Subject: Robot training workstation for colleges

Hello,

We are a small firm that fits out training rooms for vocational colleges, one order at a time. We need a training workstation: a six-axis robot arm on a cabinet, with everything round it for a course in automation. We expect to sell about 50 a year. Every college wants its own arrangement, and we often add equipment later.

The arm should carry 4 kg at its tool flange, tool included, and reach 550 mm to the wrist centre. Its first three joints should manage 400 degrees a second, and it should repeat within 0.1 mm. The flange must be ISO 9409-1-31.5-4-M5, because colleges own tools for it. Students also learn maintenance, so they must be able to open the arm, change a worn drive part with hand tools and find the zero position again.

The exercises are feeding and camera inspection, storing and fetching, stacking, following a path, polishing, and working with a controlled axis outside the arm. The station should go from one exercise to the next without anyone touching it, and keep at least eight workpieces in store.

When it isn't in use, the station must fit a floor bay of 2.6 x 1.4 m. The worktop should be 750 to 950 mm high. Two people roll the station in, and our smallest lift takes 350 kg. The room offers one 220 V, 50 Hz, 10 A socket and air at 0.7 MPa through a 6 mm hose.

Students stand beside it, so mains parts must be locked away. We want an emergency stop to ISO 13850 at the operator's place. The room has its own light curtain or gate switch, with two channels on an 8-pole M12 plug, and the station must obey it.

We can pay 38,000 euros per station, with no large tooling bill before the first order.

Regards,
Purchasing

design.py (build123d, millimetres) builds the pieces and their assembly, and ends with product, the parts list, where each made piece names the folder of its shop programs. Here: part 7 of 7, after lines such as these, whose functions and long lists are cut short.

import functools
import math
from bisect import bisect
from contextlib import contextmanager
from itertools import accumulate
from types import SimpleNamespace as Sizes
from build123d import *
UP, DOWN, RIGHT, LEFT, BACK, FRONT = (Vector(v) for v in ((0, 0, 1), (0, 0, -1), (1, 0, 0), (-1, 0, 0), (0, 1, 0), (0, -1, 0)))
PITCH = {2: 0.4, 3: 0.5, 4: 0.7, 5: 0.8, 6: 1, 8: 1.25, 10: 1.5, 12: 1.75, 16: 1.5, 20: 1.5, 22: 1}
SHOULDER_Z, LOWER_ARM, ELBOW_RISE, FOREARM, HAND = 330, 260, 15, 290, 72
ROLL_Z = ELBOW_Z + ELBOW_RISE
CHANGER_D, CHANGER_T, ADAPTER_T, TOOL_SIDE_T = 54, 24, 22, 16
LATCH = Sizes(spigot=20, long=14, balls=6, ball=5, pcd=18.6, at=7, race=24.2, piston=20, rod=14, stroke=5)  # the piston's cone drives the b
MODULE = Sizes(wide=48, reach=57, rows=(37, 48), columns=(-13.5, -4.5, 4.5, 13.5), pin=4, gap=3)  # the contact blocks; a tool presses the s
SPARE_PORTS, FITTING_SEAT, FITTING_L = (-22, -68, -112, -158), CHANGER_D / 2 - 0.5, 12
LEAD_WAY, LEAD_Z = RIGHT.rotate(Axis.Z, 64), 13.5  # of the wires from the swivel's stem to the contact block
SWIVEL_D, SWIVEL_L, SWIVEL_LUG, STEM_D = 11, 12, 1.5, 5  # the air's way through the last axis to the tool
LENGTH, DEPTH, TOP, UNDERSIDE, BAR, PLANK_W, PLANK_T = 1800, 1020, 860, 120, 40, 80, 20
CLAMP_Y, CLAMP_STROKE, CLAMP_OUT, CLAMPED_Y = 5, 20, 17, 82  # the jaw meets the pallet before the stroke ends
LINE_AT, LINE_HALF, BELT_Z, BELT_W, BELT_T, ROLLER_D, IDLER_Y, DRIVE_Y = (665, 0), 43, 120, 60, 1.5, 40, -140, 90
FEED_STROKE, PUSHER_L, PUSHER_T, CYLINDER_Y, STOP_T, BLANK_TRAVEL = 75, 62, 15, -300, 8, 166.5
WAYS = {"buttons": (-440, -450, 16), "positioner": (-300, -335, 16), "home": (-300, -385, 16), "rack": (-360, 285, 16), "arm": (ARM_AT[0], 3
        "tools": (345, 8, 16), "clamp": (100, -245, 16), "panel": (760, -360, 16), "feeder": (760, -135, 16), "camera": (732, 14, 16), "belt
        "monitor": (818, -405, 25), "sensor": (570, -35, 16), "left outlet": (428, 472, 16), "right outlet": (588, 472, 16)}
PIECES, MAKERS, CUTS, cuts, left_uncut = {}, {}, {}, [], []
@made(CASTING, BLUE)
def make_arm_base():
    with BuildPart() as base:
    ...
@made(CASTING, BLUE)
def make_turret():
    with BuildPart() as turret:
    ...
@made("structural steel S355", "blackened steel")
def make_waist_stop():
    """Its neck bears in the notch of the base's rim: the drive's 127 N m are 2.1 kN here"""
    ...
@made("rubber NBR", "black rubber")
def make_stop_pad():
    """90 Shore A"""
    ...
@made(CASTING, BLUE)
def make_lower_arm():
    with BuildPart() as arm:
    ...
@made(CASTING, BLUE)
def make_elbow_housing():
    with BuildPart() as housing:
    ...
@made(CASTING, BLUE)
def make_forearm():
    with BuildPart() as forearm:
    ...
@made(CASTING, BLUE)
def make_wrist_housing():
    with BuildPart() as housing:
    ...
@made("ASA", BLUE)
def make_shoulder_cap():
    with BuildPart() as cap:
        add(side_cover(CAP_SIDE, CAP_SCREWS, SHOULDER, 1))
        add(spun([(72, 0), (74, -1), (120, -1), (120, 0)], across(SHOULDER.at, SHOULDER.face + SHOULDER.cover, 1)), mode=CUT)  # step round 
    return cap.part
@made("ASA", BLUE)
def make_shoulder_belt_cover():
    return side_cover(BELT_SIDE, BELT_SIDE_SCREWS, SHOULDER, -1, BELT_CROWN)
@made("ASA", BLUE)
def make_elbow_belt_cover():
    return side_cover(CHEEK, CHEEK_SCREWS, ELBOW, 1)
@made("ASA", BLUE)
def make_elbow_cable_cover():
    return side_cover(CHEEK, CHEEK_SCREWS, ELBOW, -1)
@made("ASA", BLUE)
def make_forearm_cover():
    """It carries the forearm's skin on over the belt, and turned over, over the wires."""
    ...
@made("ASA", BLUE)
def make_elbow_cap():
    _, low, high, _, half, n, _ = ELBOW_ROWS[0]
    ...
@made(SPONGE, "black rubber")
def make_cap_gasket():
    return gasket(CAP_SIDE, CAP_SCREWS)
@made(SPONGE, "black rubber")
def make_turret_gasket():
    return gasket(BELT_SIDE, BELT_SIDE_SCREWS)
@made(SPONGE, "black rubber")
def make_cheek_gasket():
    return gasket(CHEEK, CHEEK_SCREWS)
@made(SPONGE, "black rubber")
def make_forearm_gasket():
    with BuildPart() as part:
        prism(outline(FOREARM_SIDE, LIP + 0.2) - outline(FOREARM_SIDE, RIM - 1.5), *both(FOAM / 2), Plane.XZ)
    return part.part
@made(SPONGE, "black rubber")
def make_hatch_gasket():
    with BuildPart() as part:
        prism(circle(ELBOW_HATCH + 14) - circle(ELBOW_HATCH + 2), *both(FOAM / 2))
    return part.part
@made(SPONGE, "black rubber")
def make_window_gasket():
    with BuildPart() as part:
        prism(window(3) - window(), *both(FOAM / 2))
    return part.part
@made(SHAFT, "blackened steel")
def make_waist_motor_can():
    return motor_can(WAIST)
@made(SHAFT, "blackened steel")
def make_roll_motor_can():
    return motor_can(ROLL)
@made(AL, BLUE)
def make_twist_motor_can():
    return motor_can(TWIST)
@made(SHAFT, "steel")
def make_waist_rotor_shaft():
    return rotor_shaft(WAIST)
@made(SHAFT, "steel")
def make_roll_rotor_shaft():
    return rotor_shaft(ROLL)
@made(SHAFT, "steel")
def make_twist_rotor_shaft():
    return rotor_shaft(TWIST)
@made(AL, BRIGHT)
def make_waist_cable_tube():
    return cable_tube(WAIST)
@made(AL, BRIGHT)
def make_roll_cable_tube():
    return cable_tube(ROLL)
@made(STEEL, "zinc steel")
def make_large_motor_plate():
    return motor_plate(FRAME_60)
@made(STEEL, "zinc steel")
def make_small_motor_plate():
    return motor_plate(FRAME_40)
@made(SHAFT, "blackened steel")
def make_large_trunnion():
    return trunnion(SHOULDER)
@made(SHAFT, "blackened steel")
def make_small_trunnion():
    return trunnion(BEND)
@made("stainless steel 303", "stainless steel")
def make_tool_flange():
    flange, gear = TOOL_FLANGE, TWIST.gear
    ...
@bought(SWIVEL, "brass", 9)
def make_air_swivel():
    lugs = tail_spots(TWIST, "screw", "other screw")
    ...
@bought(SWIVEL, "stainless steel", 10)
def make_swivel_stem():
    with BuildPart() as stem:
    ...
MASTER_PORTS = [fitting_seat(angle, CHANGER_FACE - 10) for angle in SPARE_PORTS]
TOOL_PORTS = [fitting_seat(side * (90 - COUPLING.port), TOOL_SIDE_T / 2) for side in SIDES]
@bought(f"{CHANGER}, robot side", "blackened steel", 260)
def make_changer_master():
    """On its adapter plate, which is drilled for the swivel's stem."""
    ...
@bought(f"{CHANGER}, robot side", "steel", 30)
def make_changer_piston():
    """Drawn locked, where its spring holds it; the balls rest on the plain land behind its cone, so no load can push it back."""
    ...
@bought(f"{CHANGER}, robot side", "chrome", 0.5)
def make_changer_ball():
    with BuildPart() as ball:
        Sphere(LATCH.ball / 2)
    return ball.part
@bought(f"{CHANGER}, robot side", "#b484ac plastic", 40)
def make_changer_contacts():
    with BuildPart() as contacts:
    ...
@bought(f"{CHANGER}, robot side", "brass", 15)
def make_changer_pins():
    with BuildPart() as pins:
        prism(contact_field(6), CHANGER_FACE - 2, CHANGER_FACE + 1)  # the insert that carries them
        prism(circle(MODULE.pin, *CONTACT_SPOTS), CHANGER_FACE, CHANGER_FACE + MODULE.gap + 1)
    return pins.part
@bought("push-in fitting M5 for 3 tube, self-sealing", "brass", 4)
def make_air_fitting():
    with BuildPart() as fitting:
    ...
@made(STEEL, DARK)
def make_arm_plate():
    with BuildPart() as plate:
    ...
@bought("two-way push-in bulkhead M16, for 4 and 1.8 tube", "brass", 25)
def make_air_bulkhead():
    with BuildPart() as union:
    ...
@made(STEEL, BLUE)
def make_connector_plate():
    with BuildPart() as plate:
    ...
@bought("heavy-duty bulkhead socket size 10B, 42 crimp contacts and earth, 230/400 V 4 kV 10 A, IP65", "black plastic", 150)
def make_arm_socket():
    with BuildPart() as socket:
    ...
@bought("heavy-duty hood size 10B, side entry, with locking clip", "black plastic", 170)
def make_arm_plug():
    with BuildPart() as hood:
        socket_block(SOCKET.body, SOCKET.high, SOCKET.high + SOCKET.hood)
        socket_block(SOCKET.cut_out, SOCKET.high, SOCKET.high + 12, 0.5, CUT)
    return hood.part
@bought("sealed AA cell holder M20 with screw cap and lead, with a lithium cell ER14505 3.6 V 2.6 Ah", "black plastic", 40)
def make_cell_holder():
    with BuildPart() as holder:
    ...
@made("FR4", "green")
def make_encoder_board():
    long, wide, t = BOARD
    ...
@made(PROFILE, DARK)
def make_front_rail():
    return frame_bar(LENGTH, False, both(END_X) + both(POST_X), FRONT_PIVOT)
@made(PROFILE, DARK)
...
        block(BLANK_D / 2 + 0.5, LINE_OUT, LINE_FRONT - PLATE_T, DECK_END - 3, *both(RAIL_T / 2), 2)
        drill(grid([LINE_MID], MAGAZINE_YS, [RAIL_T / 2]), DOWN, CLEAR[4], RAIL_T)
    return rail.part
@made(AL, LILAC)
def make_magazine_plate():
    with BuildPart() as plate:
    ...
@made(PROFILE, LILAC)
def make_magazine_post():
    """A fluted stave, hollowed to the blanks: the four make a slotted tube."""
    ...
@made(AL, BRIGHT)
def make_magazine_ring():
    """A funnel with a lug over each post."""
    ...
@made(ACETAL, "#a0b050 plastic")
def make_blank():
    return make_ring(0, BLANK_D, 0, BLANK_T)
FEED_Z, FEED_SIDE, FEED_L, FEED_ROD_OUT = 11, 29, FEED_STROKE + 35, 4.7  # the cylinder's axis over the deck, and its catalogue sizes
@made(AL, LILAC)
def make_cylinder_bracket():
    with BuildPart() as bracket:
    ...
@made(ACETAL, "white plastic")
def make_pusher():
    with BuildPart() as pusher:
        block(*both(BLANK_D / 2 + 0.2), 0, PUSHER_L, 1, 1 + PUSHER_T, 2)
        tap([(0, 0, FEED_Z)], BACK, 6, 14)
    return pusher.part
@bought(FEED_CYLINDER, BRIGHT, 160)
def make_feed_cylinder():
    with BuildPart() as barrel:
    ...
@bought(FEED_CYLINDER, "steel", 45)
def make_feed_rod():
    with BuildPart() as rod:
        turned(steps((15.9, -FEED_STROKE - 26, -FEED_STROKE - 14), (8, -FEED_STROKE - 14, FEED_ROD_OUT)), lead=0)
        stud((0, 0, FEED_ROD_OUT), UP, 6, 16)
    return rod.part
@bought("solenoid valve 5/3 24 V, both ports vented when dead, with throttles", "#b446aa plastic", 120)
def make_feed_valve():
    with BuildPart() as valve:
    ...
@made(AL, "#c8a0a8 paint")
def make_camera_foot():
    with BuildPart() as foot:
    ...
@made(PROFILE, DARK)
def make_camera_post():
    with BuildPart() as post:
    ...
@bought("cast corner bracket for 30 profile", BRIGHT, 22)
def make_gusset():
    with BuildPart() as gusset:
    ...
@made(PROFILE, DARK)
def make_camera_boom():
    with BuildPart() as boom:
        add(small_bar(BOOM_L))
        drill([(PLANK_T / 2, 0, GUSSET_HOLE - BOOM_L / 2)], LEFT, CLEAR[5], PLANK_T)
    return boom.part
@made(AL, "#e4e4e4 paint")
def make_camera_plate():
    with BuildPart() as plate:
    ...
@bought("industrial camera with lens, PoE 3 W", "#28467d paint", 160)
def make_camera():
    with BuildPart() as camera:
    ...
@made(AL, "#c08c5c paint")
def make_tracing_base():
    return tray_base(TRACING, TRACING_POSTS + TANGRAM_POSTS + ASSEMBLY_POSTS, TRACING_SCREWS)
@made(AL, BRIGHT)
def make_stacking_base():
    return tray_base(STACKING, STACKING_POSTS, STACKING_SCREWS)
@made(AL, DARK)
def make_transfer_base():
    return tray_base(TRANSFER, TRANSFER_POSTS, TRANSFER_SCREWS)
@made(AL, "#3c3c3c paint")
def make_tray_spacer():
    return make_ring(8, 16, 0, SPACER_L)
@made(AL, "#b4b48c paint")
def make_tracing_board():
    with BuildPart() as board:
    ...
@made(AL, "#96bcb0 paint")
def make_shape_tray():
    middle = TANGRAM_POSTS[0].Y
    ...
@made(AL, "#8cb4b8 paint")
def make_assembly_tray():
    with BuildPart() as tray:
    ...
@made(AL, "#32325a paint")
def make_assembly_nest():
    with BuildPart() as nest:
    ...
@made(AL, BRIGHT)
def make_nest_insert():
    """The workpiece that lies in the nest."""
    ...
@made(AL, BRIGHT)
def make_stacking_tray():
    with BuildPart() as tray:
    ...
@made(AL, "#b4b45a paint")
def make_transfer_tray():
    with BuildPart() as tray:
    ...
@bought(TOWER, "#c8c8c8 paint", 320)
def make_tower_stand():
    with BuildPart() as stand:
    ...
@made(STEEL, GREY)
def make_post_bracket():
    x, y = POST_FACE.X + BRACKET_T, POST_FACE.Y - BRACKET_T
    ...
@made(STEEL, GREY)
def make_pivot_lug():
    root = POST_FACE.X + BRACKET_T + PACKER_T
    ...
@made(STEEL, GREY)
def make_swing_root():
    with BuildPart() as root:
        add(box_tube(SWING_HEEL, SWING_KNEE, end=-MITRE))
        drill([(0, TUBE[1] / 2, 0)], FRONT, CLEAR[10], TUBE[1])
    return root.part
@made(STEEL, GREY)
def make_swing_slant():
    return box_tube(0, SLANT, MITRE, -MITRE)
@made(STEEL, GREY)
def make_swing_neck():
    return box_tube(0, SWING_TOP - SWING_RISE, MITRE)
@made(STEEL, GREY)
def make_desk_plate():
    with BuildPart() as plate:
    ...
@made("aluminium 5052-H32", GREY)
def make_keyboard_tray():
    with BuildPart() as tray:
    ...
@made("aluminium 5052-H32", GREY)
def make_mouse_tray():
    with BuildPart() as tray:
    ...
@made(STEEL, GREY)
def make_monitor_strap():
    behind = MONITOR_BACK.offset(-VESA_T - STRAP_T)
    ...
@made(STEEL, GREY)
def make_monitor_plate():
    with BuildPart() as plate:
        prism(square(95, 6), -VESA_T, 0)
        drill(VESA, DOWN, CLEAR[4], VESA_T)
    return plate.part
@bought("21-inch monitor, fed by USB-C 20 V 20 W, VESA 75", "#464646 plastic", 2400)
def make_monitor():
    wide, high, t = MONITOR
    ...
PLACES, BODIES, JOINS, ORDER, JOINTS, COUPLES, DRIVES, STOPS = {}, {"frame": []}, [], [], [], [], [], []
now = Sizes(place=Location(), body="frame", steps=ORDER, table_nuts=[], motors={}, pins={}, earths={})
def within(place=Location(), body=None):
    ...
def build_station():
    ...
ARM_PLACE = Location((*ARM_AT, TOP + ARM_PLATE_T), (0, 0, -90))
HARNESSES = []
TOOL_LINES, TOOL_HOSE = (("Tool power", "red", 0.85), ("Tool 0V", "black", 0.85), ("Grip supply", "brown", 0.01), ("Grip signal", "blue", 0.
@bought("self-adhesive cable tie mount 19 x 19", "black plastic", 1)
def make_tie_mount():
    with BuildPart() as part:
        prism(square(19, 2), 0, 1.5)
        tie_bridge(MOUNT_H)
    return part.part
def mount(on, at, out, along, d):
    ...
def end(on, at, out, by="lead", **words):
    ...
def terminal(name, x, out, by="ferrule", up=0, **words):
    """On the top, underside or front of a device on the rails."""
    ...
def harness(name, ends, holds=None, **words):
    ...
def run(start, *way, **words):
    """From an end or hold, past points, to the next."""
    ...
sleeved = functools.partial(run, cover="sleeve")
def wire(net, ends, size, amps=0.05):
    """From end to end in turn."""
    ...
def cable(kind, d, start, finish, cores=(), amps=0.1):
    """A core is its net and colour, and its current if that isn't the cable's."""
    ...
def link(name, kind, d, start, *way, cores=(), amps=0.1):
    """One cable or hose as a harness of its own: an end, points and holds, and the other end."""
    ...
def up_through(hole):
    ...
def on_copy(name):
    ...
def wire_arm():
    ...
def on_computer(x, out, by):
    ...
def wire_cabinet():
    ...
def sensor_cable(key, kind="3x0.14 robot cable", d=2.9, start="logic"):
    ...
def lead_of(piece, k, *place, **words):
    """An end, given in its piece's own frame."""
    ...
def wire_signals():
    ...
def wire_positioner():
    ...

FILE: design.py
def wire_conveyor():
    with within((*LINE_AT, TOP)):
        ends = {"valve": end("Feed valve-1", (100, -212, BELT_Z + 12), BACK, "JST PH 3"), "air": end("Feed valve-1", (80, -212, BELT_Z + 12), BACK, "fitting")}
        for k, (x, y) in enumerate(((70, CYLINDER_Y - 8), (95, CYLINDER_Y - FEED_L + 12)), 1):
            link(f"Feeder hose {k}", "black PU hose 4x2.5", 4, end("Feed valve-1", (x, -264, BELT_Z + FEED_Z), FRONT, "fitting"), end("Feed cylinder-1", (FEED_SIDE / 2, y, BELT_Z + FEED_Z), RIGHT, "fitting"))
    link("Tower", "4x0.34 cable", 5.2, terminal("Logic controller", 690, FRONT, up=20), (710, 350, 720), (810, 420, 790), up_through("tower")[0], lead_of("Tower stand", 1, (0, 0, 0), DOWN),
         cores=(("Green", "green"), ("Red", "red"), ("Yellow", "yellow"), ("0V", "black")))
    harness("Conveyor", {"logic": terminal("Logic controller", 738, UP, pitch=3.5), "manifold": terminal("Valve manifold", 505, UP, "fitting"), "fuses": terminal("Fuse block", 616, FRONT),
                         "motor": lead_of("Belt motor box", 1, (36, 16, -87), BACK, "JST VH 3"), "arrived": lead_of("Belt sensor", 1, (-38, 0, LOW_BEAM), LEFT), **ends}, {"rear": now.mounts["line rear"], "front": now.mounts["line front"]})
    sleeved("logic", (790, 410, 790), (845, 360, 818), "rear")
    run("manifold", (560, 410, 770), (760, 390, 800), (845, 355, 818), "rear")
    sleeved("rear", (846, 190, 800), *up_through("belt"), (848, 140, TOP + 110), "motor")
    run("rear", (850, 165, 790), "front", cover="spiral")
    sleeved("front", (800, -30, 800), (600, -35, 800), *up_through("sensor"), (558, -35, TOP + 110), "arrived")
    for key in ("valve", "air"):
        run("front", (790, -110, 800), *up_through("feeder"), (755, -160, TOP + 110), key)
    run("fuses", (630, 365, 440), (850, 372, 560), (868, 385, 760), (848, 350, 815), "rear")
    cable("black PU hose 4x2.5", 4, "manifold", "air")
    sensor_cable("arrived")
    cable("2x0.5 cable", 4.4, "fuses", "motor", (("Belt 24V", "brown"), ("Belt 0V", "blue")), 1.5)
    wire("Belt run", ["logic", "motor"], "AWG22 black", 0.01)
    cable("3x0.14 cable", 2.9, "logic", "valve", (("Feed", "brown"), ("Feed back", "green"), ("Feed 0V", "white")))


def tool_lead(name, start, finish, lines, *way):
    harness(name, {"a": start, "b": finish})
    run("a", *way, "b")
    for net, colour, amps in lines:
        wire(net, ["a", "b"], f"AWG28 PTFE flex {colour}", amps)


def wire_tools():
    ejector_port = lambda side: lead_of("Vacuum ejector", 1, (0, side * EJECTOR_PORTS, EJECTOR_Z), RIGHT, "fitting")
    for k, port in enumerate([*(lead_of("Gripper", k, (17, 10, -28), RIGHT, "fitting") for k in (1, 2)), ejector_port(1)], 1):
        link(f"Tool hose {k}", *TOOL_HOSE, lead_of("Air fitting", len(MASTER_PORTS) + k * len(TOOL_PORTS) + 1, (0, 0, FITTING_L), UP, "fitting"), port)
    link("Vacuum hose", *TOOL_HOSE, ejector_port(-1), lead_of("Cup plunger", 1, (0, 0, BUFFER_TOP), UP, "fitting"))
    loads = {"Spindle lead": lead_of("Spindle motor", 1, (16, 0, SPINDLE.long - 1.5), UP), "Part switch": lead_of("Gripper", 1, (17, -10, -22), RIGHT),
             "Pallet switch": lead_of("Gripper", 2, (17, -10, -22), RIGHT), "Vacuum switch": lead_of("Vacuum ejector", 1, (0, 0, EJECTOR_Z + 7), RIGHT)}
    for k, (name, load) in enumerate(loads.items(), 1):
        tool_lead(name, lead_of("Tool contacts", k, (MODULE.rows[0] + 2, -4, 0), DOWN, "solder"), load, TOOL_LINES[:2] if k == 1 else TOOL_LINES[2:])
    with on_copy("Changer master-1"):
        stem = LEAD_WAY * STEM_D / 2 + UP * LEAD_Z
        tool_lead("Changer lead", end("Swivel stem-1", stem, LEAD_WAY, pitch=0.7), end("Changer contacts-1", LEAD_WAY * 40 + UP * (ADAPTER_T + 1), DOWN), TOOL_LINES, stem + LEAD_WAY * CHANGER_D / 2)


def wire_monitor():
    edge = mount("End trim-2", ((LENGTH - PLANK_T) / 2, WAYS["monitor"][1], TOP), UP, RIGHT, 4.5)
    link("Monitor", "USB cable", 4.5, on_computer(800, FRONT, "USB-C"), (830, -40, 260), (845, -200, 760), now.mounts["monitor"], (825, -385, 805), *up_through("monitor"), (845, -405, TOP + 26), edge,
         (960, -420, TOP + 20), lead_of("Monitor", 1, (-150, -70, 7.5), LEFT, "USB-C"))


def wire_station():
    with within(ARM_PLACE):
        wire_arm()
    for lay in (wire_cabinet, wire_signals, wire_positioner, wire_conveyor, wire_tools, wire_monitor):
        lay()


# Free length of each run of each harness, in their order
FREE_LENGTHS = {
    "Left door earth": [130], "Right door earth": [135], "Frame earth": [185], "Controller mains": [700], "Computer mains": [320],
    "Encoder feed": [95], "Socket earth": [40], "Cell": [130], "Arm": [70, 55, 45, 55, 85, 40, 75, 70, 70, 65, 260, 40, 42, 50, 325, 48, 50, 56, 56, 200, 46, 50, 45, 370, 27, 29, 72, 47, 288, 33, 36, 31, 54, 275, 16],
    "Inlet panel earth": [190], "Front panel earth": [90], "Pendant": [5200], "Mains cord": [405], "Mains feed": [440, 195], "Pendant socket": [570], "Arm cable": [915, 310], "Positioner": [410, 565, 685, 80, 130, 48, 90, 125],
    "Feeder hose 1": [85], "Feeder hose 2": [180], "Tool hose 1": [82], "Tool hose 2": [82], "Tool hose 3": [85], "Vacuum hose": [55],
    "Spindle lead": [60], "Part switch": [45], "Pallet switch": [45], "Vacuum switch": [55], "Changer lead": [45],
    "Controller stop": [655], "Computer net": [550], "Controller net": [650], "Logic net": [180], "Drive net": [185], "Panel net": [250, 420, 390], "Camera net": [575, 212,
    182], "Arm air": [265, 280], "Air supply": [145], "Air to dump valve": [125], "Air to valves": [305], "Fan": [115, 175], "Guard": [650], "Signals": [180, 275, 270, 405, 304, 260, 125, 28, 155, 120, 31, 125, 31, 165, 120, 31, 125, 31,
    165, 120, 31, 125, 31, 165, 560, 28, 90, 32, 28, 32, 110, 32, 19, 32, 66, 540, 415, 155, 370, 37, 65, 37, 30, 30, 37, 65, 37, 65, 37, 65, 37, 50], "Clamp": [285, 240, 235, 285, 650, 260, 160, 165, 235], "Tower": [295], "Conveyor": [250, 475, 355, 290, 525, 425, 425, 680],
    "Monitor": [800, 250, 270]}

def copies(piece):
    return [place * MAKERS[piece]() for place in PLACES[piece]]


def entry(piece):
    """A piece as the product lists it; a bought unit names its threads."""
    listed = PIECES[piece]
    threads = [{"male": cut.kind == "stud", "d": cut.tap, "pitch": PITCH[cut.tap], "from": list(cut.at), "to": list(cut.at + cut.way * cut.tap_depth)} for cut in CUTS[piece] if getattr(cut, "tap", 0)]
    return {**listed, "threads": threads} if threads and "grams" in listed else listed


if __name__ == "__main__":
    build_station()
    assembly = Compound(children=[
        *copies("Cross rail"),  # Cross rail
        *copies("Bonding screw M8x20"),  # Bonding screw M8x20
        *copies("Frame nut"),  # Frame nut
        *copies("Beam"),  # Beam
        *copies("End rail"),  # End rail
        *copies("Side floor"),  # Side floor
        *copies("Front floor"),  # Front floor
        *copies("Rear floor"),  # Rear floor
        *copies("Post"),  # Post
        *copies("Hammer nut"),  # Hammer nut
        *copies("Partition"),  # Partition
        *copies("Bonding screw M6x12"),  # Bonding screw M6x12
        *copies("Beam nut"),  # Beam nut
        *copies("Front rail"),  # Front rail
        *copies("Side panel"),  # Side panel
        *copies("Rear rail"),  # Rear rail
        *copies("Inlet panel"),  # Inlet panel
        *copies("Rear panel"),  # Rear panel
        *copies("End panel"),  # End panel
        *copies("Corner plate"),  # Corner plate
        *copies("Cap screw M6x20"),  # Cap screw M6x20
        *copies("Levelling foot"),  # Levelling foot
        *copies("Lock nut M12"),  # Lock nut M12
        *copies("Caster fork"),  # Caster fork
        *copies("Caster wheel"),  # Caster wheel
        *copies("Main switch"),  # Main switch
        *copies("Cap screw M4x8"),  # Cap screw M4x8
        *copies("Earth stud"),  # Earth stud
        *copies("Earth lock washer"),  # Earth lock washer
        *copies("Nut M4"),  # Nut M4
        *copies("Cabinet fan"),  # Cabinet fan
        *copies("Fan filter"),  # Fan filter
        *copies("Button screw M4x20"),  # Button screw M4x20
        *copies("Backplate"),  # Backplate
        *copies("Mounting rail"),  # Mounting rail
        *copies("Bonding screw M4x6"),  # Bonding screw M4x6
        *copies("Duct"),  # Duct
        *copies("Network switch"),  # Network switch
        *copies("Leakage breaker"),  # Leakage breaker
        *copies("Safety relay"),  # Safety relay
        *copies("Terminal row"),  # Terminal row
        *copies("Logic controller"),  # Logic controller
        *copies("Fuse block"),  # Fuse block
        *copies("Power supply"),  # Power supply
        *copies("Servo drive"),  # Servo drive
        *copies("Dump valve"),  # Dump valve
        *copies("Valve manifold"),  # Valve manifold
        *copies("Air regulator"),  # Air regulator
        *copies("Bonding screw M6x16"),  # Bonding screw M6x16
        *copies("Duct lid"),  # Duct lid
        *copies("Mains gland"),  # Mains gland
        *copies("Gland nut"),  # Gland nut
        *copies("Air inlet"),  # Air inlet
        *copies("Pendant socket"),  # Pendant socket
        *copies("Guard socket"),  # Guard socket
        *copies("Robot controller"),  # Robot controller
        *copies("Pendant hook"),  # Pendant hook
        *copies("Teach pendant"),  # Teach pendant
        *copies("Computer"),  # Computer
        *copies("Tie mount"),  # Tie mount
        *copies("Door catch"),  # Door catch
        *copies("Door washer"),  # Door washer
        *copies("Clear door frame"),  # Clear door frame
        *copies("Clear door pane"),  # Clear door pane
        *copies("Strike plate"),  # Strike plate
        *copies("Door handle"),  # Door handle
        *copies("Door pin"),  # Door pin
        *copies("End door frame"),  # End door frame
        *copies("End door infill"),  # End door infill
        *copies("End door stile"),  # End door stile
        *copies("Lock barrel"),  # Lock barrel
        *copies("Lock nut M16"),  # Lock nut M16
        *copies("Lock core"),  # Lock core
        *copies("Lock cam"),  # Lock cam
        *copies("Far end door frame"),  # Far end door frame
        *copies("Plank"),  # Plank
        *copies("Button plank"),  # Button plank
        *copies("Rack plank"),  # Rack plank
        *copies("Positioner plank"),  # Positioner plank
        *copies("Left arm plank"),  # Left arm plank
        *copies("Arm cable plank"),  # Arm cable plank
        *copies("Right arm plank"),  # Right arm plank
        *copies("Tool plank"),  # Tool plank
        *copies("Fixing plank"),  # Fixing plank
        *copies("Outlet plank"),  # Outlet plank
        *copies("Conveyor plank"),  # Conveyor plank
        *copies("Tower plank"),  # Tower plank
        *copies("End trim"),  # End trim
        *copies("Grommet 16 across"),  # Grommet 16 across
        *copies("Grommet 25 across"),  # Grommet 25 across
        *copies("Spare outlet"),  # Spare outlet
        *copies("Long trim"),  # Long trim
        *copies("Sunk screw M5x25"),  # Sunk screw M5x25
        *copies("Arm plate"),  # Arm plate
        *copies("Air bulkhead"),  # Air bulkhead
        *copies("Arm base"),  # Arm base
        *copies("Cap screw M8x60"),  # Cap screw M8x60
        *copies("Waist motor can"),  # Waist motor can
        *copies("Bearing 6805 inner ring"),  # Bearing 6805 inner ring
        *copies("Bearing 6805 outer ring"),  # Bearing 6805 outer ring
        *copies("Waist stator"),  # Waist stator
        *copies("Waist rotor shaft"),  # Waist rotor shaft
        *copies("Waist rotor"),  # Waist rotor
        *copies("Waist preload spring"),  # Waist preload spring
        *copies("Reducer 25 hollow rear cover"),  # Reducer 25 hollow rear cover
        *copies("Waist wave generator"),  # Waist wave generator
        *copies("Waist brake"),  # Waist brake
        *copies("Waist brake hub"),  # Waist brake hub
        *copies("Waist encoder"),  # Waist encoder
        *copies("Waist encoder ring"),  # Waist encoder ring
        *copies("Cap screw M3x30"),  # Cap screw M3x30
        *copies("Reducer 25 hollow housing"),  # Reducer 25 hollow housing
        *copies("Reducer 25 hollow flexspline"),  # Reducer 25 hollow flexspline
        *copies("Reducer 25 hollow lip seal"),  # Reducer 25 hollow lip seal
        *copies("Dowel 6 across"),  # Dowel 6 across
        *copies("Tie pillar 25 long"),  # Tie pillar 25 long
        *copies("Cap screw M5x22"),  # Cap screw M5x22
        *copies("Turret"),  # Turret
        *copies("Waist cable tube"),  # Waist cable tube
        *copies("Sealing plug 11 across"),  # Sealing plug 11 across
        *copies("Waist stop"),  # Waist stop
        *copies("Stop pad"),  # Stop pad
        *copies("Button screw M6x16"),  # Button screw M6x16
        *copies("Cell holder"),  # Cell holder
        *copies("Lower arm"),  # Lower arm
        *copies("Sealing plug 7 across"),  # Sealing plug 7 across
        *copies("Reducer 20 housing"),  # Reducer 20 housing
        *copies("Reducer 20 flexspline"),  # Reducer 20 flexspline
        *copies("Reducer 20 lip seal"),  # Reducer 20 lip seal
        *copies("Shoulder wave generator"),  # Shoulder wave generator
        *copies("Bearing 6803 inner ring"),  # Bearing 6803 inner ring
        *copies("Bearing 6803 outer ring"),  # Bearing 6803 outer ring
        *copies("Bearing 688 inner ring"),  # Bearing 688 inner ring
        *copies("Bearing 688 outer ring"),  # Bearing 688 outer ring
        *copies("Cap screw M5x16"),  # Cap screw M5x16
        *copies("Bearing 6808 inner ring"),  # Bearing 6808 inner ring
        *copies("Bearing 6808 outer ring"),  # Bearing 6808 outer ring
        *copies("Large trunnion"),  # Large trunnion
        *copies("Cap screw M4x12"),  # Cap screw M4x12
        *copies("Large motor plate"),  # Large motor plate
        *copies("Shoulder stator"),  # Shoulder stator
        *copies("Shoulder brake"),  # Shoulder brake
        *copies("Shoulder encoder"),  # Shoulder encoder
        *copies("Shoulder rotor"),  # Shoulder rotor
        *copies("Cap screw M4x10"),  # Cap screw M4x10
        *copies("Tie pillar 10 long"),  # Tie pillar 10 long
        *copies("Large key"),  # Large key
        *copies("Large reducer pulley"),  # Large reducer pulley
        *copies("Set screw M4x5"),  # Set screw M4x5
        *copies("Shoulder belt"),  # Shoulder belt
        *copies("Large pulley"),  # Large pulley
        *copies("Elbow housing"),  # Elbow housing
        *copies("Reducer 17 housing"),  # Reducer 17 housing
        *copies("Reducer 17 flexspline"),  # Reducer 17 flexspline
        *copies("Reducer 17 lip seal"),  # Reducer 17 lip seal
        *copies("Elbow wave generator"),  # Elbow wave generator
        *copies("Cap screw M4x16"),  # Cap screw M4x16
        *copies("Elbow stator"),  # Elbow stator
        *copies("Elbow brake"),  # Elbow brake
        *copies("Elbow encoder"),  # Elbow encoder
        *copies("Elbow rotor"),  # Elbow rotor
        *copies("Elbow belt"),  # Elbow belt
        *copies("Roll motor can"),  # Roll motor can
        *copies("Roll stator"),  # Roll stator
        *copies("Roll rotor shaft"),  # Roll rotor shaft
        *copies("Roll rotor"),  # Roll rotor
        *copies("Roll preload spring"),  # Roll preload spring
        *copies("Reducer 14 hollow rear cover"),  # Reducer 14 hollow rear cover
        *copies("Roll wave generator"),  # Roll wave generator
        *copies("Roll brake"),  # Roll brake
        *copies("Roll brake hub"),  # Roll brake hub
        *copies("Roll encoder"),  # Roll encoder
        *copies("Roll encoder ring"),  # Roll encoder ring
        *copies("Cap screw M2x22"),  # Cap screw M2x22
        *copies("Reducer 14 hollow housing"),  # Reducer 14 hollow housing
        *copies("Reducer 14 hollow flexspline"),  # Reducer 14 hollow flexspline
        *copies("Reducer 14 hollow lip seal"),  # Reducer 14 hollow lip seal
        *copies("Dowel 4 across"),  # Dowel 4 across
        *copies("Forearm"),  # Forearm
        *copies("Roll cable tube"),  # Roll cable tube
        *copies("Sealing plug 46 across"),  # Sealing plug 46 across
        *copies("Wrist housing"),  # Wrist housing
        *copies("Reducer 17 flat housing"),  # Reducer 17 flat housing
        *copies("Reducer 17 flat flexspline"),  # Reducer 17 flat flexspline
        *copies("Reducer 17 flat lip seal"),  # Reducer 17 flat lip seal
        *copies("Bend wave generator"),  # Bend wave generator
        *copies("Bearing 6800 inner ring"),  # Bearing 6800 inner ring
        *copies("Bearing 6800 outer ring"),  # Bearing 6800 outer ring
        *copies("Cap screw M3x10"),  # Cap screw M3x10
        *copies("Small trunnion"),  # Small trunnion
        *copies("Cap screw M3x8"),  # Cap screw M3x8
        *copies("Small motor plate"),  # Small motor plate
        *copies("Bend stator"),  # Bend stator
        *copies("Bend brake"),  # Bend brake
        *copies("Bend encoder"),  # Bend encoder
        *copies("Bend rotor"),  # Bend rotor
        *copies("Small key"),  # Small key
        *copies("Small pulley"),  # Small pulley
        *copies("Set screw M3x5"),  # Set screw M3x5
        *copies("Bend belt"),  # Bend belt
        *copies("Window gasket"),  # Window gasket
        *copies("Connector plate"),  # Connector plate
        *copies("Arm socket"),  # Arm socket
        *copies("Board spacer"),  # Board spacer
        *copies("Encoder board"),  # Encoder board
        *copies("Cap screw M3x12"),  # Cap screw M3x12
        *copies("Twist motor can"),  # Twist motor can
        *copies("Twist stator"),  # Twist stator
        *copies("Twist rotor shaft"),  # Twist rotor shaft
        *copies("Twist rotor"),  # Twist rotor
        *copies("Twist preload spring"),  # Twist preload spring
        *copies("Reducer 14 flat bored rear cover"),  # Reducer 14 flat bored rear cover
        *copies("Twist wave generator"),  # Twist wave generator
        *copies("Twist brake"),  # Twist brake
        *copies("Twist brake hub"),  # Twist brake hub
        *copies("Twist encoder"),  # Twist encoder
        *copies("Twist encoder ring"),  # Twist encoder ring

        *copies("Air swivel"),  # Air swivel
        *copies("Swivel stem"),  # Swivel stem
        *copies("Reducer 14 flat bored housing"),  # Reducer 14 flat bored housing
        *copies("Reducer 14 flat bored flexspline"),  # Reducer 14 flat bored flexspline
        *copies("Reducer 14 flat bored lip seal"),  # Reducer 14 flat bored lip seal
        *copies("Dowel 3 across"),  # Dowel 3 across
        *copies("Tie pillar 15 long"),  # Tie pillar 15 long
        *copies("Tool flange"),  # Tool flange
        *copies("Stem seal"),  # Stem seal
        *copies("Changer master"),  # Changer master
        *copies("Changer piston"),  # Changer piston
        *copies("Changer contacts"),  # Changer contacts
        *copies("Changer pins"),  # Changer pins
        *copies("Changer ball"),  # Changer ball
        *copies("Air fitting"),  # Air fitting
        *copies("Port seal"),  # Port seal
        *copies("Turret gasket"),  # Turret gasket
        *copies("Shoulder belt cover"),  # Shoulder belt cover
        *copies("Cap gasket"),  # Cap gasket
        *copies("Shoulder cap"),  # Shoulder cap
        *copies("Cheek gasket"),  # Cheek gasket
        *copies("Elbow belt cover"),  # Elbow belt cover
        *copies("Elbow cable cover"),  # Elbow cable cover
        *copies("Forearm gasket"),  # Forearm gasket
        *copies("Forearm cover"),  # Forearm cover
        *copies("Hatch gasket"),  # Hatch gasket
        *copies("Elbow cap"),  # Elbow cap
        *copies("Arm plug"),  # Arm plug
        *copies("Positioner base"),  # Positioner base
        *copies("Table nut"),  # Table nut
        *copies("Cap screw M6x16"),  # Cap screw M6x16
        *copies("Tie strip"),  # Tie strip
        *copies("Foot angle"),  # Foot angle
        *copies("Drive upright"),  # Drive upright
        *copies("Drive trunnion"),  # Drive trunnion
        *copies("Tail upright"),  # Tail upright
        *copies("Tail trunnion"),  # Tail trunnion
        *copies("Gearbox case"),  # Gearbox case
        *copies("Gearbox output"),  # Gearbox output
        *copies("Gearbox input"),  # Gearbox input
        *copies("Positioner stator"),  # Positioner stator
        *copies("Positioner brake"),  # Positioner brake
        *copies("Positioner encoder"),  # Positioner encoder
        *copies("Positioner rotor"),  # Positioner rotor
        *copies("Cable clip"),  # Cable clip
        *copies("Barrel sensor"),  # Barrel sensor
        *copies("Tilting plate"),  # Tilting plate
        *copies("Sunk screw M5x14"),  # Sunk screw M5x14
        *copies("Clamp cylinder"),  # Clamp cylinder
        *copies("Clamp ram"),  # Clamp ram
        *copies("Cap screw M5x40"),  # Cap screw M5x40
        *copies("Moving jaw"),  # Moving jaw
        *copies("Fixed jaw"),  # Fixed jaw
        *copies("Sunk screw M4x16"),  # Sunk screw M4x16
        *copies("Pallet"),  # Pallet
        *copies("Pallet peg"),  # Pallet peg
        *copies("Rack side"),  # Rack side
        *copies("Rack foot"),  # Rack foot
        *copies("Shelf"),  # Shelf
        *copies("Sunk screw M4x20"),  # Sunk screw M4x20
        *copies("Pallet sensor"),  # Pallet sensor
        *copies("Cap screw M3x20"),  # Cap screw M3x20
        *copies("Flat block"),  # Flat block
        *copies("Round block"),  # Round block
        *copies("Small block"),  # Small block
        *copies("Tall block"),  # Tall block
        *copies("Sleeve"),  # Sleeve
        *copies("Wedge block"),  # Wedge block
        *copies("Tool rack base"),  # Tool rack base
        *copies("Tool rack post"),  # Tool rack post
        *copies("Sunk screw M8x25"),  # Sunk screw M8x25
        *copies("Tool rack plate"),  # Tool rack plate
        *copies("Tool pin"),  # Tool pin
        *copies("Tool sensor"),  # Tool sensor
        *copies("Seat pad"),  # Seat pad
        *copies("Spindle bracket"),  # Spindle bracket
        *copies("Spindle motor"),  # Spindle motor
        *copies("Spindle shaft"),  # Spindle shaft
        *copies("Polishing point"),  # Polishing point
        *copies("Tool hanger"),  # Tool hanger
        *copies("Changer plate"),  # Changer plate
        *copies("Tool contacts"),  # Tool contacts
        *copies("Gripper"),  # Gripper
        *copies("Gripper pinion"),  # Gripper pinion
        *copies("Gripper jaw"),  # Gripper jaw
        *copies("Part finger"),  # Part finger
        *copies("Cap screw M4x25"),  # Cap screw M4x25
        *copies("Pallet finger"),  # Pallet finger
        *copies("Suction bracket"),  # Suction bracket
        *copies("Vacuum ejector"),  # Vacuum ejector
        *copies("Cup plunger"),  # Cup plunger
        *copies("Suction cup"),  # Suction cup
        *copies("Pen bracket"),  # Pen bracket
        *copies("Pen holder"),  # Pen holder
        *copies("Pen"),  # Pen
        *copies("Right conveyor side"),  # Right conveyor side
        *copies("Belt bed"),  # Belt bed
        *copies("Drive roller"),  # Drive roller
        *copies("Idler axle"),  # Idler axle
        *copies("Idler roller"),  # Idler roller
        *copies("Motor spacer"),  # Motor spacer
        *copies("Belt motor"),  # Belt motor
        *copies("Belt motor cap"),  # Belt motor cap
        *copies("Belt motor box"),  # Belt motor box
        *copies("Belt motor shaft"),  # Belt motor shaft
        *copies("Cap screw M4x60"),  # Cap screw M4x60
        *copies("Conveyor belt"),  # Conveyor belt
        *copies("Left conveyor side"),  # Left conveyor side
        *copies("Conveyor base"),  # Conveyor base
        *copies("Feeder leg"),  # Feeder leg
        *copies("Feeder deck"),  # Feeder deck
        *copies("Cylinder bracket"),  # Cylinder bracket
        *copies("Feed cylinder"),  # Feed cylinder
        *copies("Feed rod"),  # Feed rod
        *copies("Rod lock nut"),  # Rod lock nut
        *copies("Pusher"),  # Pusher
        *copies("Feed valve"),  # Feed valve
        *copies("Feeder rail"),  # Feeder rail
        *copies("Magazine plate"),  # Magazine plate
        *copies("Magazine post"),  # Magazine post
        *copies("Magazine ring"),  # Magazine ring
        *copies("Cap screw M4x45"),  # Cap screw M4x45
        *copies("Belt guide"),  # Belt guide
        *copies("Roller cover"),  # Roller cover
        *copies("Blank stop"),  # Blank stop
        *copies("Belt sensor"),  # Belt sensor
        *copies("Blank"),  # Blank
        *copies("Camera foot"),  # Camera foot
        *copies("Camera post"),  # Camera post
        *copies("Gusset"),  # Gusset
        *copies("Cap screw M5x12"),  # Cap screw M5x12
        *copies("Cap screw M5x45"),  # Cap screw M5x45
        *copies("Nut M5"),  # Nut M5
        *copies("Camera boom"),  # Camera boom
        *copies("Cap screw M5x30"),  # Cap screw M5x30
        *copies("Camera plate"),  # Camera plate
        *copies("Camera"),  # Camera
        *copies("Stacking base"),  # Stacking base
        *copies("Tray spacer"),  # Tray spacer
        *copies("Stacking tray"),  # Stacking tray
        *copies("Sunk screw M6x80"),  # Sunk screw M6x80
        *copies("Transfer base"),  # Transfer base
        *copies("Transfer tray"),  # Transfer tray
        *copies("Tracing base"),  # Tracing base
        *copies("Tracing board"),  # Tracing board
        *copies("Shape tray"),  # Shape tray
        *copies("Assembly tray"),  # Assembly tray
        *copies("Assembly nest"),  # Assembly nest
        *copies("Nest insert"),  # Nest insert
        *copies("Button box"),  # Button box
        *copies("Right box end"),  # Right box end
        *copies("Left box end"),  # Left box end
        *copies("Push button"),  # Push button
        *copies("Stop button"),  # Stop button
        *copies("Button nut"),  # Button nut
        *copies("Bonding screw M6x8"),  # Bonding screw M6x8
        *copies("Panel band"),  # Panel band
        *copies("Panel floor"),  # Panel floor
        *copies("Panel front"),  # Panel front
        *copies("Panel back"),  # Panel back
        *copies("Touch panel"),  # Touch panel
        *copies("Touch glass"),  # Touch glass
        *copies("Tower stand"),  # Tower stand
        *copies("Tower yellow lamp"),  # Tower yellow lamp
        *copies("Tower red lamp"),  # Tower red lamp
        *copies("Tower green lamp"),  # Tower green lamp
        *copies("Tower cap"),  # Tower cap
        *copies("Post bracket"),  # Post bracket
        *copies("Pivot lug"),  # Pivot lug
        *copies("Packing washer"),  # Packing washer
        *copies("Swing root"),  # Swing root
        *copies("Swing slant"),  # Swing slant
        *copies("Swing neck"),  # Swing neck
        *copies("Desk plate"),  # Desk plate
        *copies("Monitor strap"),  # Monitor strap
        *copies("Monitor plate"),  # Monitor plate
        *copies("Keyboard tray"),  # Keyboard tray
        *copies("Mouse tray"),  # Mouse tray
        *copies("Monitor"),  # Monitor
        *copies("Friction washer"),  # Friction washer
        *copies("Wave washer"),  # Wave washer
        *copies("Cap screw M10x70"),  # Cap screw M10x70
        *copies("Pivot nut"),  # Pivot nut
    ])
    product = {
        "name": "Robot training workstation",
        "yearly": 50,
        "pieces": {piece: entry(piece) for piece in PLACES},
        "bodies": BODIES, "joins": JOINS, "joints": JOINTS, "stops": STOPS, "couples": COUPLES, "drives": DRIVES, "order": ORDER, "harnesses": HARNESSES,
        "tools": [{"on": "Tool flange-1", "at": list((ARM_PLACE * Pos(FOREARM + HAND, 0, ROLL_Z)).position), "payload_kg": 4}],
        "show": [
            {"move": {"waist": 40, "shoulder": 14, "elbow": -4, "bend": -72, "twist": 120, "changer": LATCH.stroke, "feeder": FEED_STROKE, "blank": FEED_STROKE}, "seconds": 0.8},
            {"move": {"waist": 88, "shoulder": 10, "elbow": 0, "roll": -39, "bend": -65, "twist": 102, "changer": 0, "feeder": 0, "blank": BLANK_TRAVEL, "belt": 245}, "seconds": 0.7},
            {"move": {"waist": 84.5, "shoulder": 53.4, "elbow": 26.5, "part finger": JAW_STROKE}, "seconds": 0.6},
            {"move": {"waist": 81.9, "shoulder": 57.3, "elbow": 27, "roll": -40.5, "bend": -61.1, "part finger": 8}, "seconds": 0.5},
            {"move": {"waist": 88, "shoulder": 10, "elbow": 0, "part finger": 0}, "seconds": 0.6},
            {"move": {"waist": -77.7, "shoulder": -21.7, "elbow": -46.2, "roll": 27.7, "bend": 27.2, "twist": 155, "clamp": -CLAMP_OUT, "pallet finger": JAW_STROKE}, "seconds": 1},
            {"move": {"waist": -81.2, "shoulder": -4.1, "elbow": -33.8, "roll": 17.5, "bend": 30.8, "twist": 164.8, "pallet finger": 7}, "seconds": 0.5},
            {"move": {"waist": -55.5, "shoulder": 39.5, "elbow": -19.8, "roll": -59.5, "bend": 73.1, "twist": 206.1}, "seconds": 0.9},
            {"move": {"clamp": 0, "pallet finger": JAW_STROKE}, "seconds": 0.3},
            {"move": {"waist": 0, "shoulder": 0, "elbow": 0, "roll": 0, "bend": 0, "twist": 0, "pallet finger": 0, "positioner": -45}, "seconds": 0.8},
            {"move": {"positioner": 0}, "seconds": 0.5}],
        # The station's mass is an estimate.
        "spec": {"grams": 280000, "volts": 220, "watts": 1700},
    }
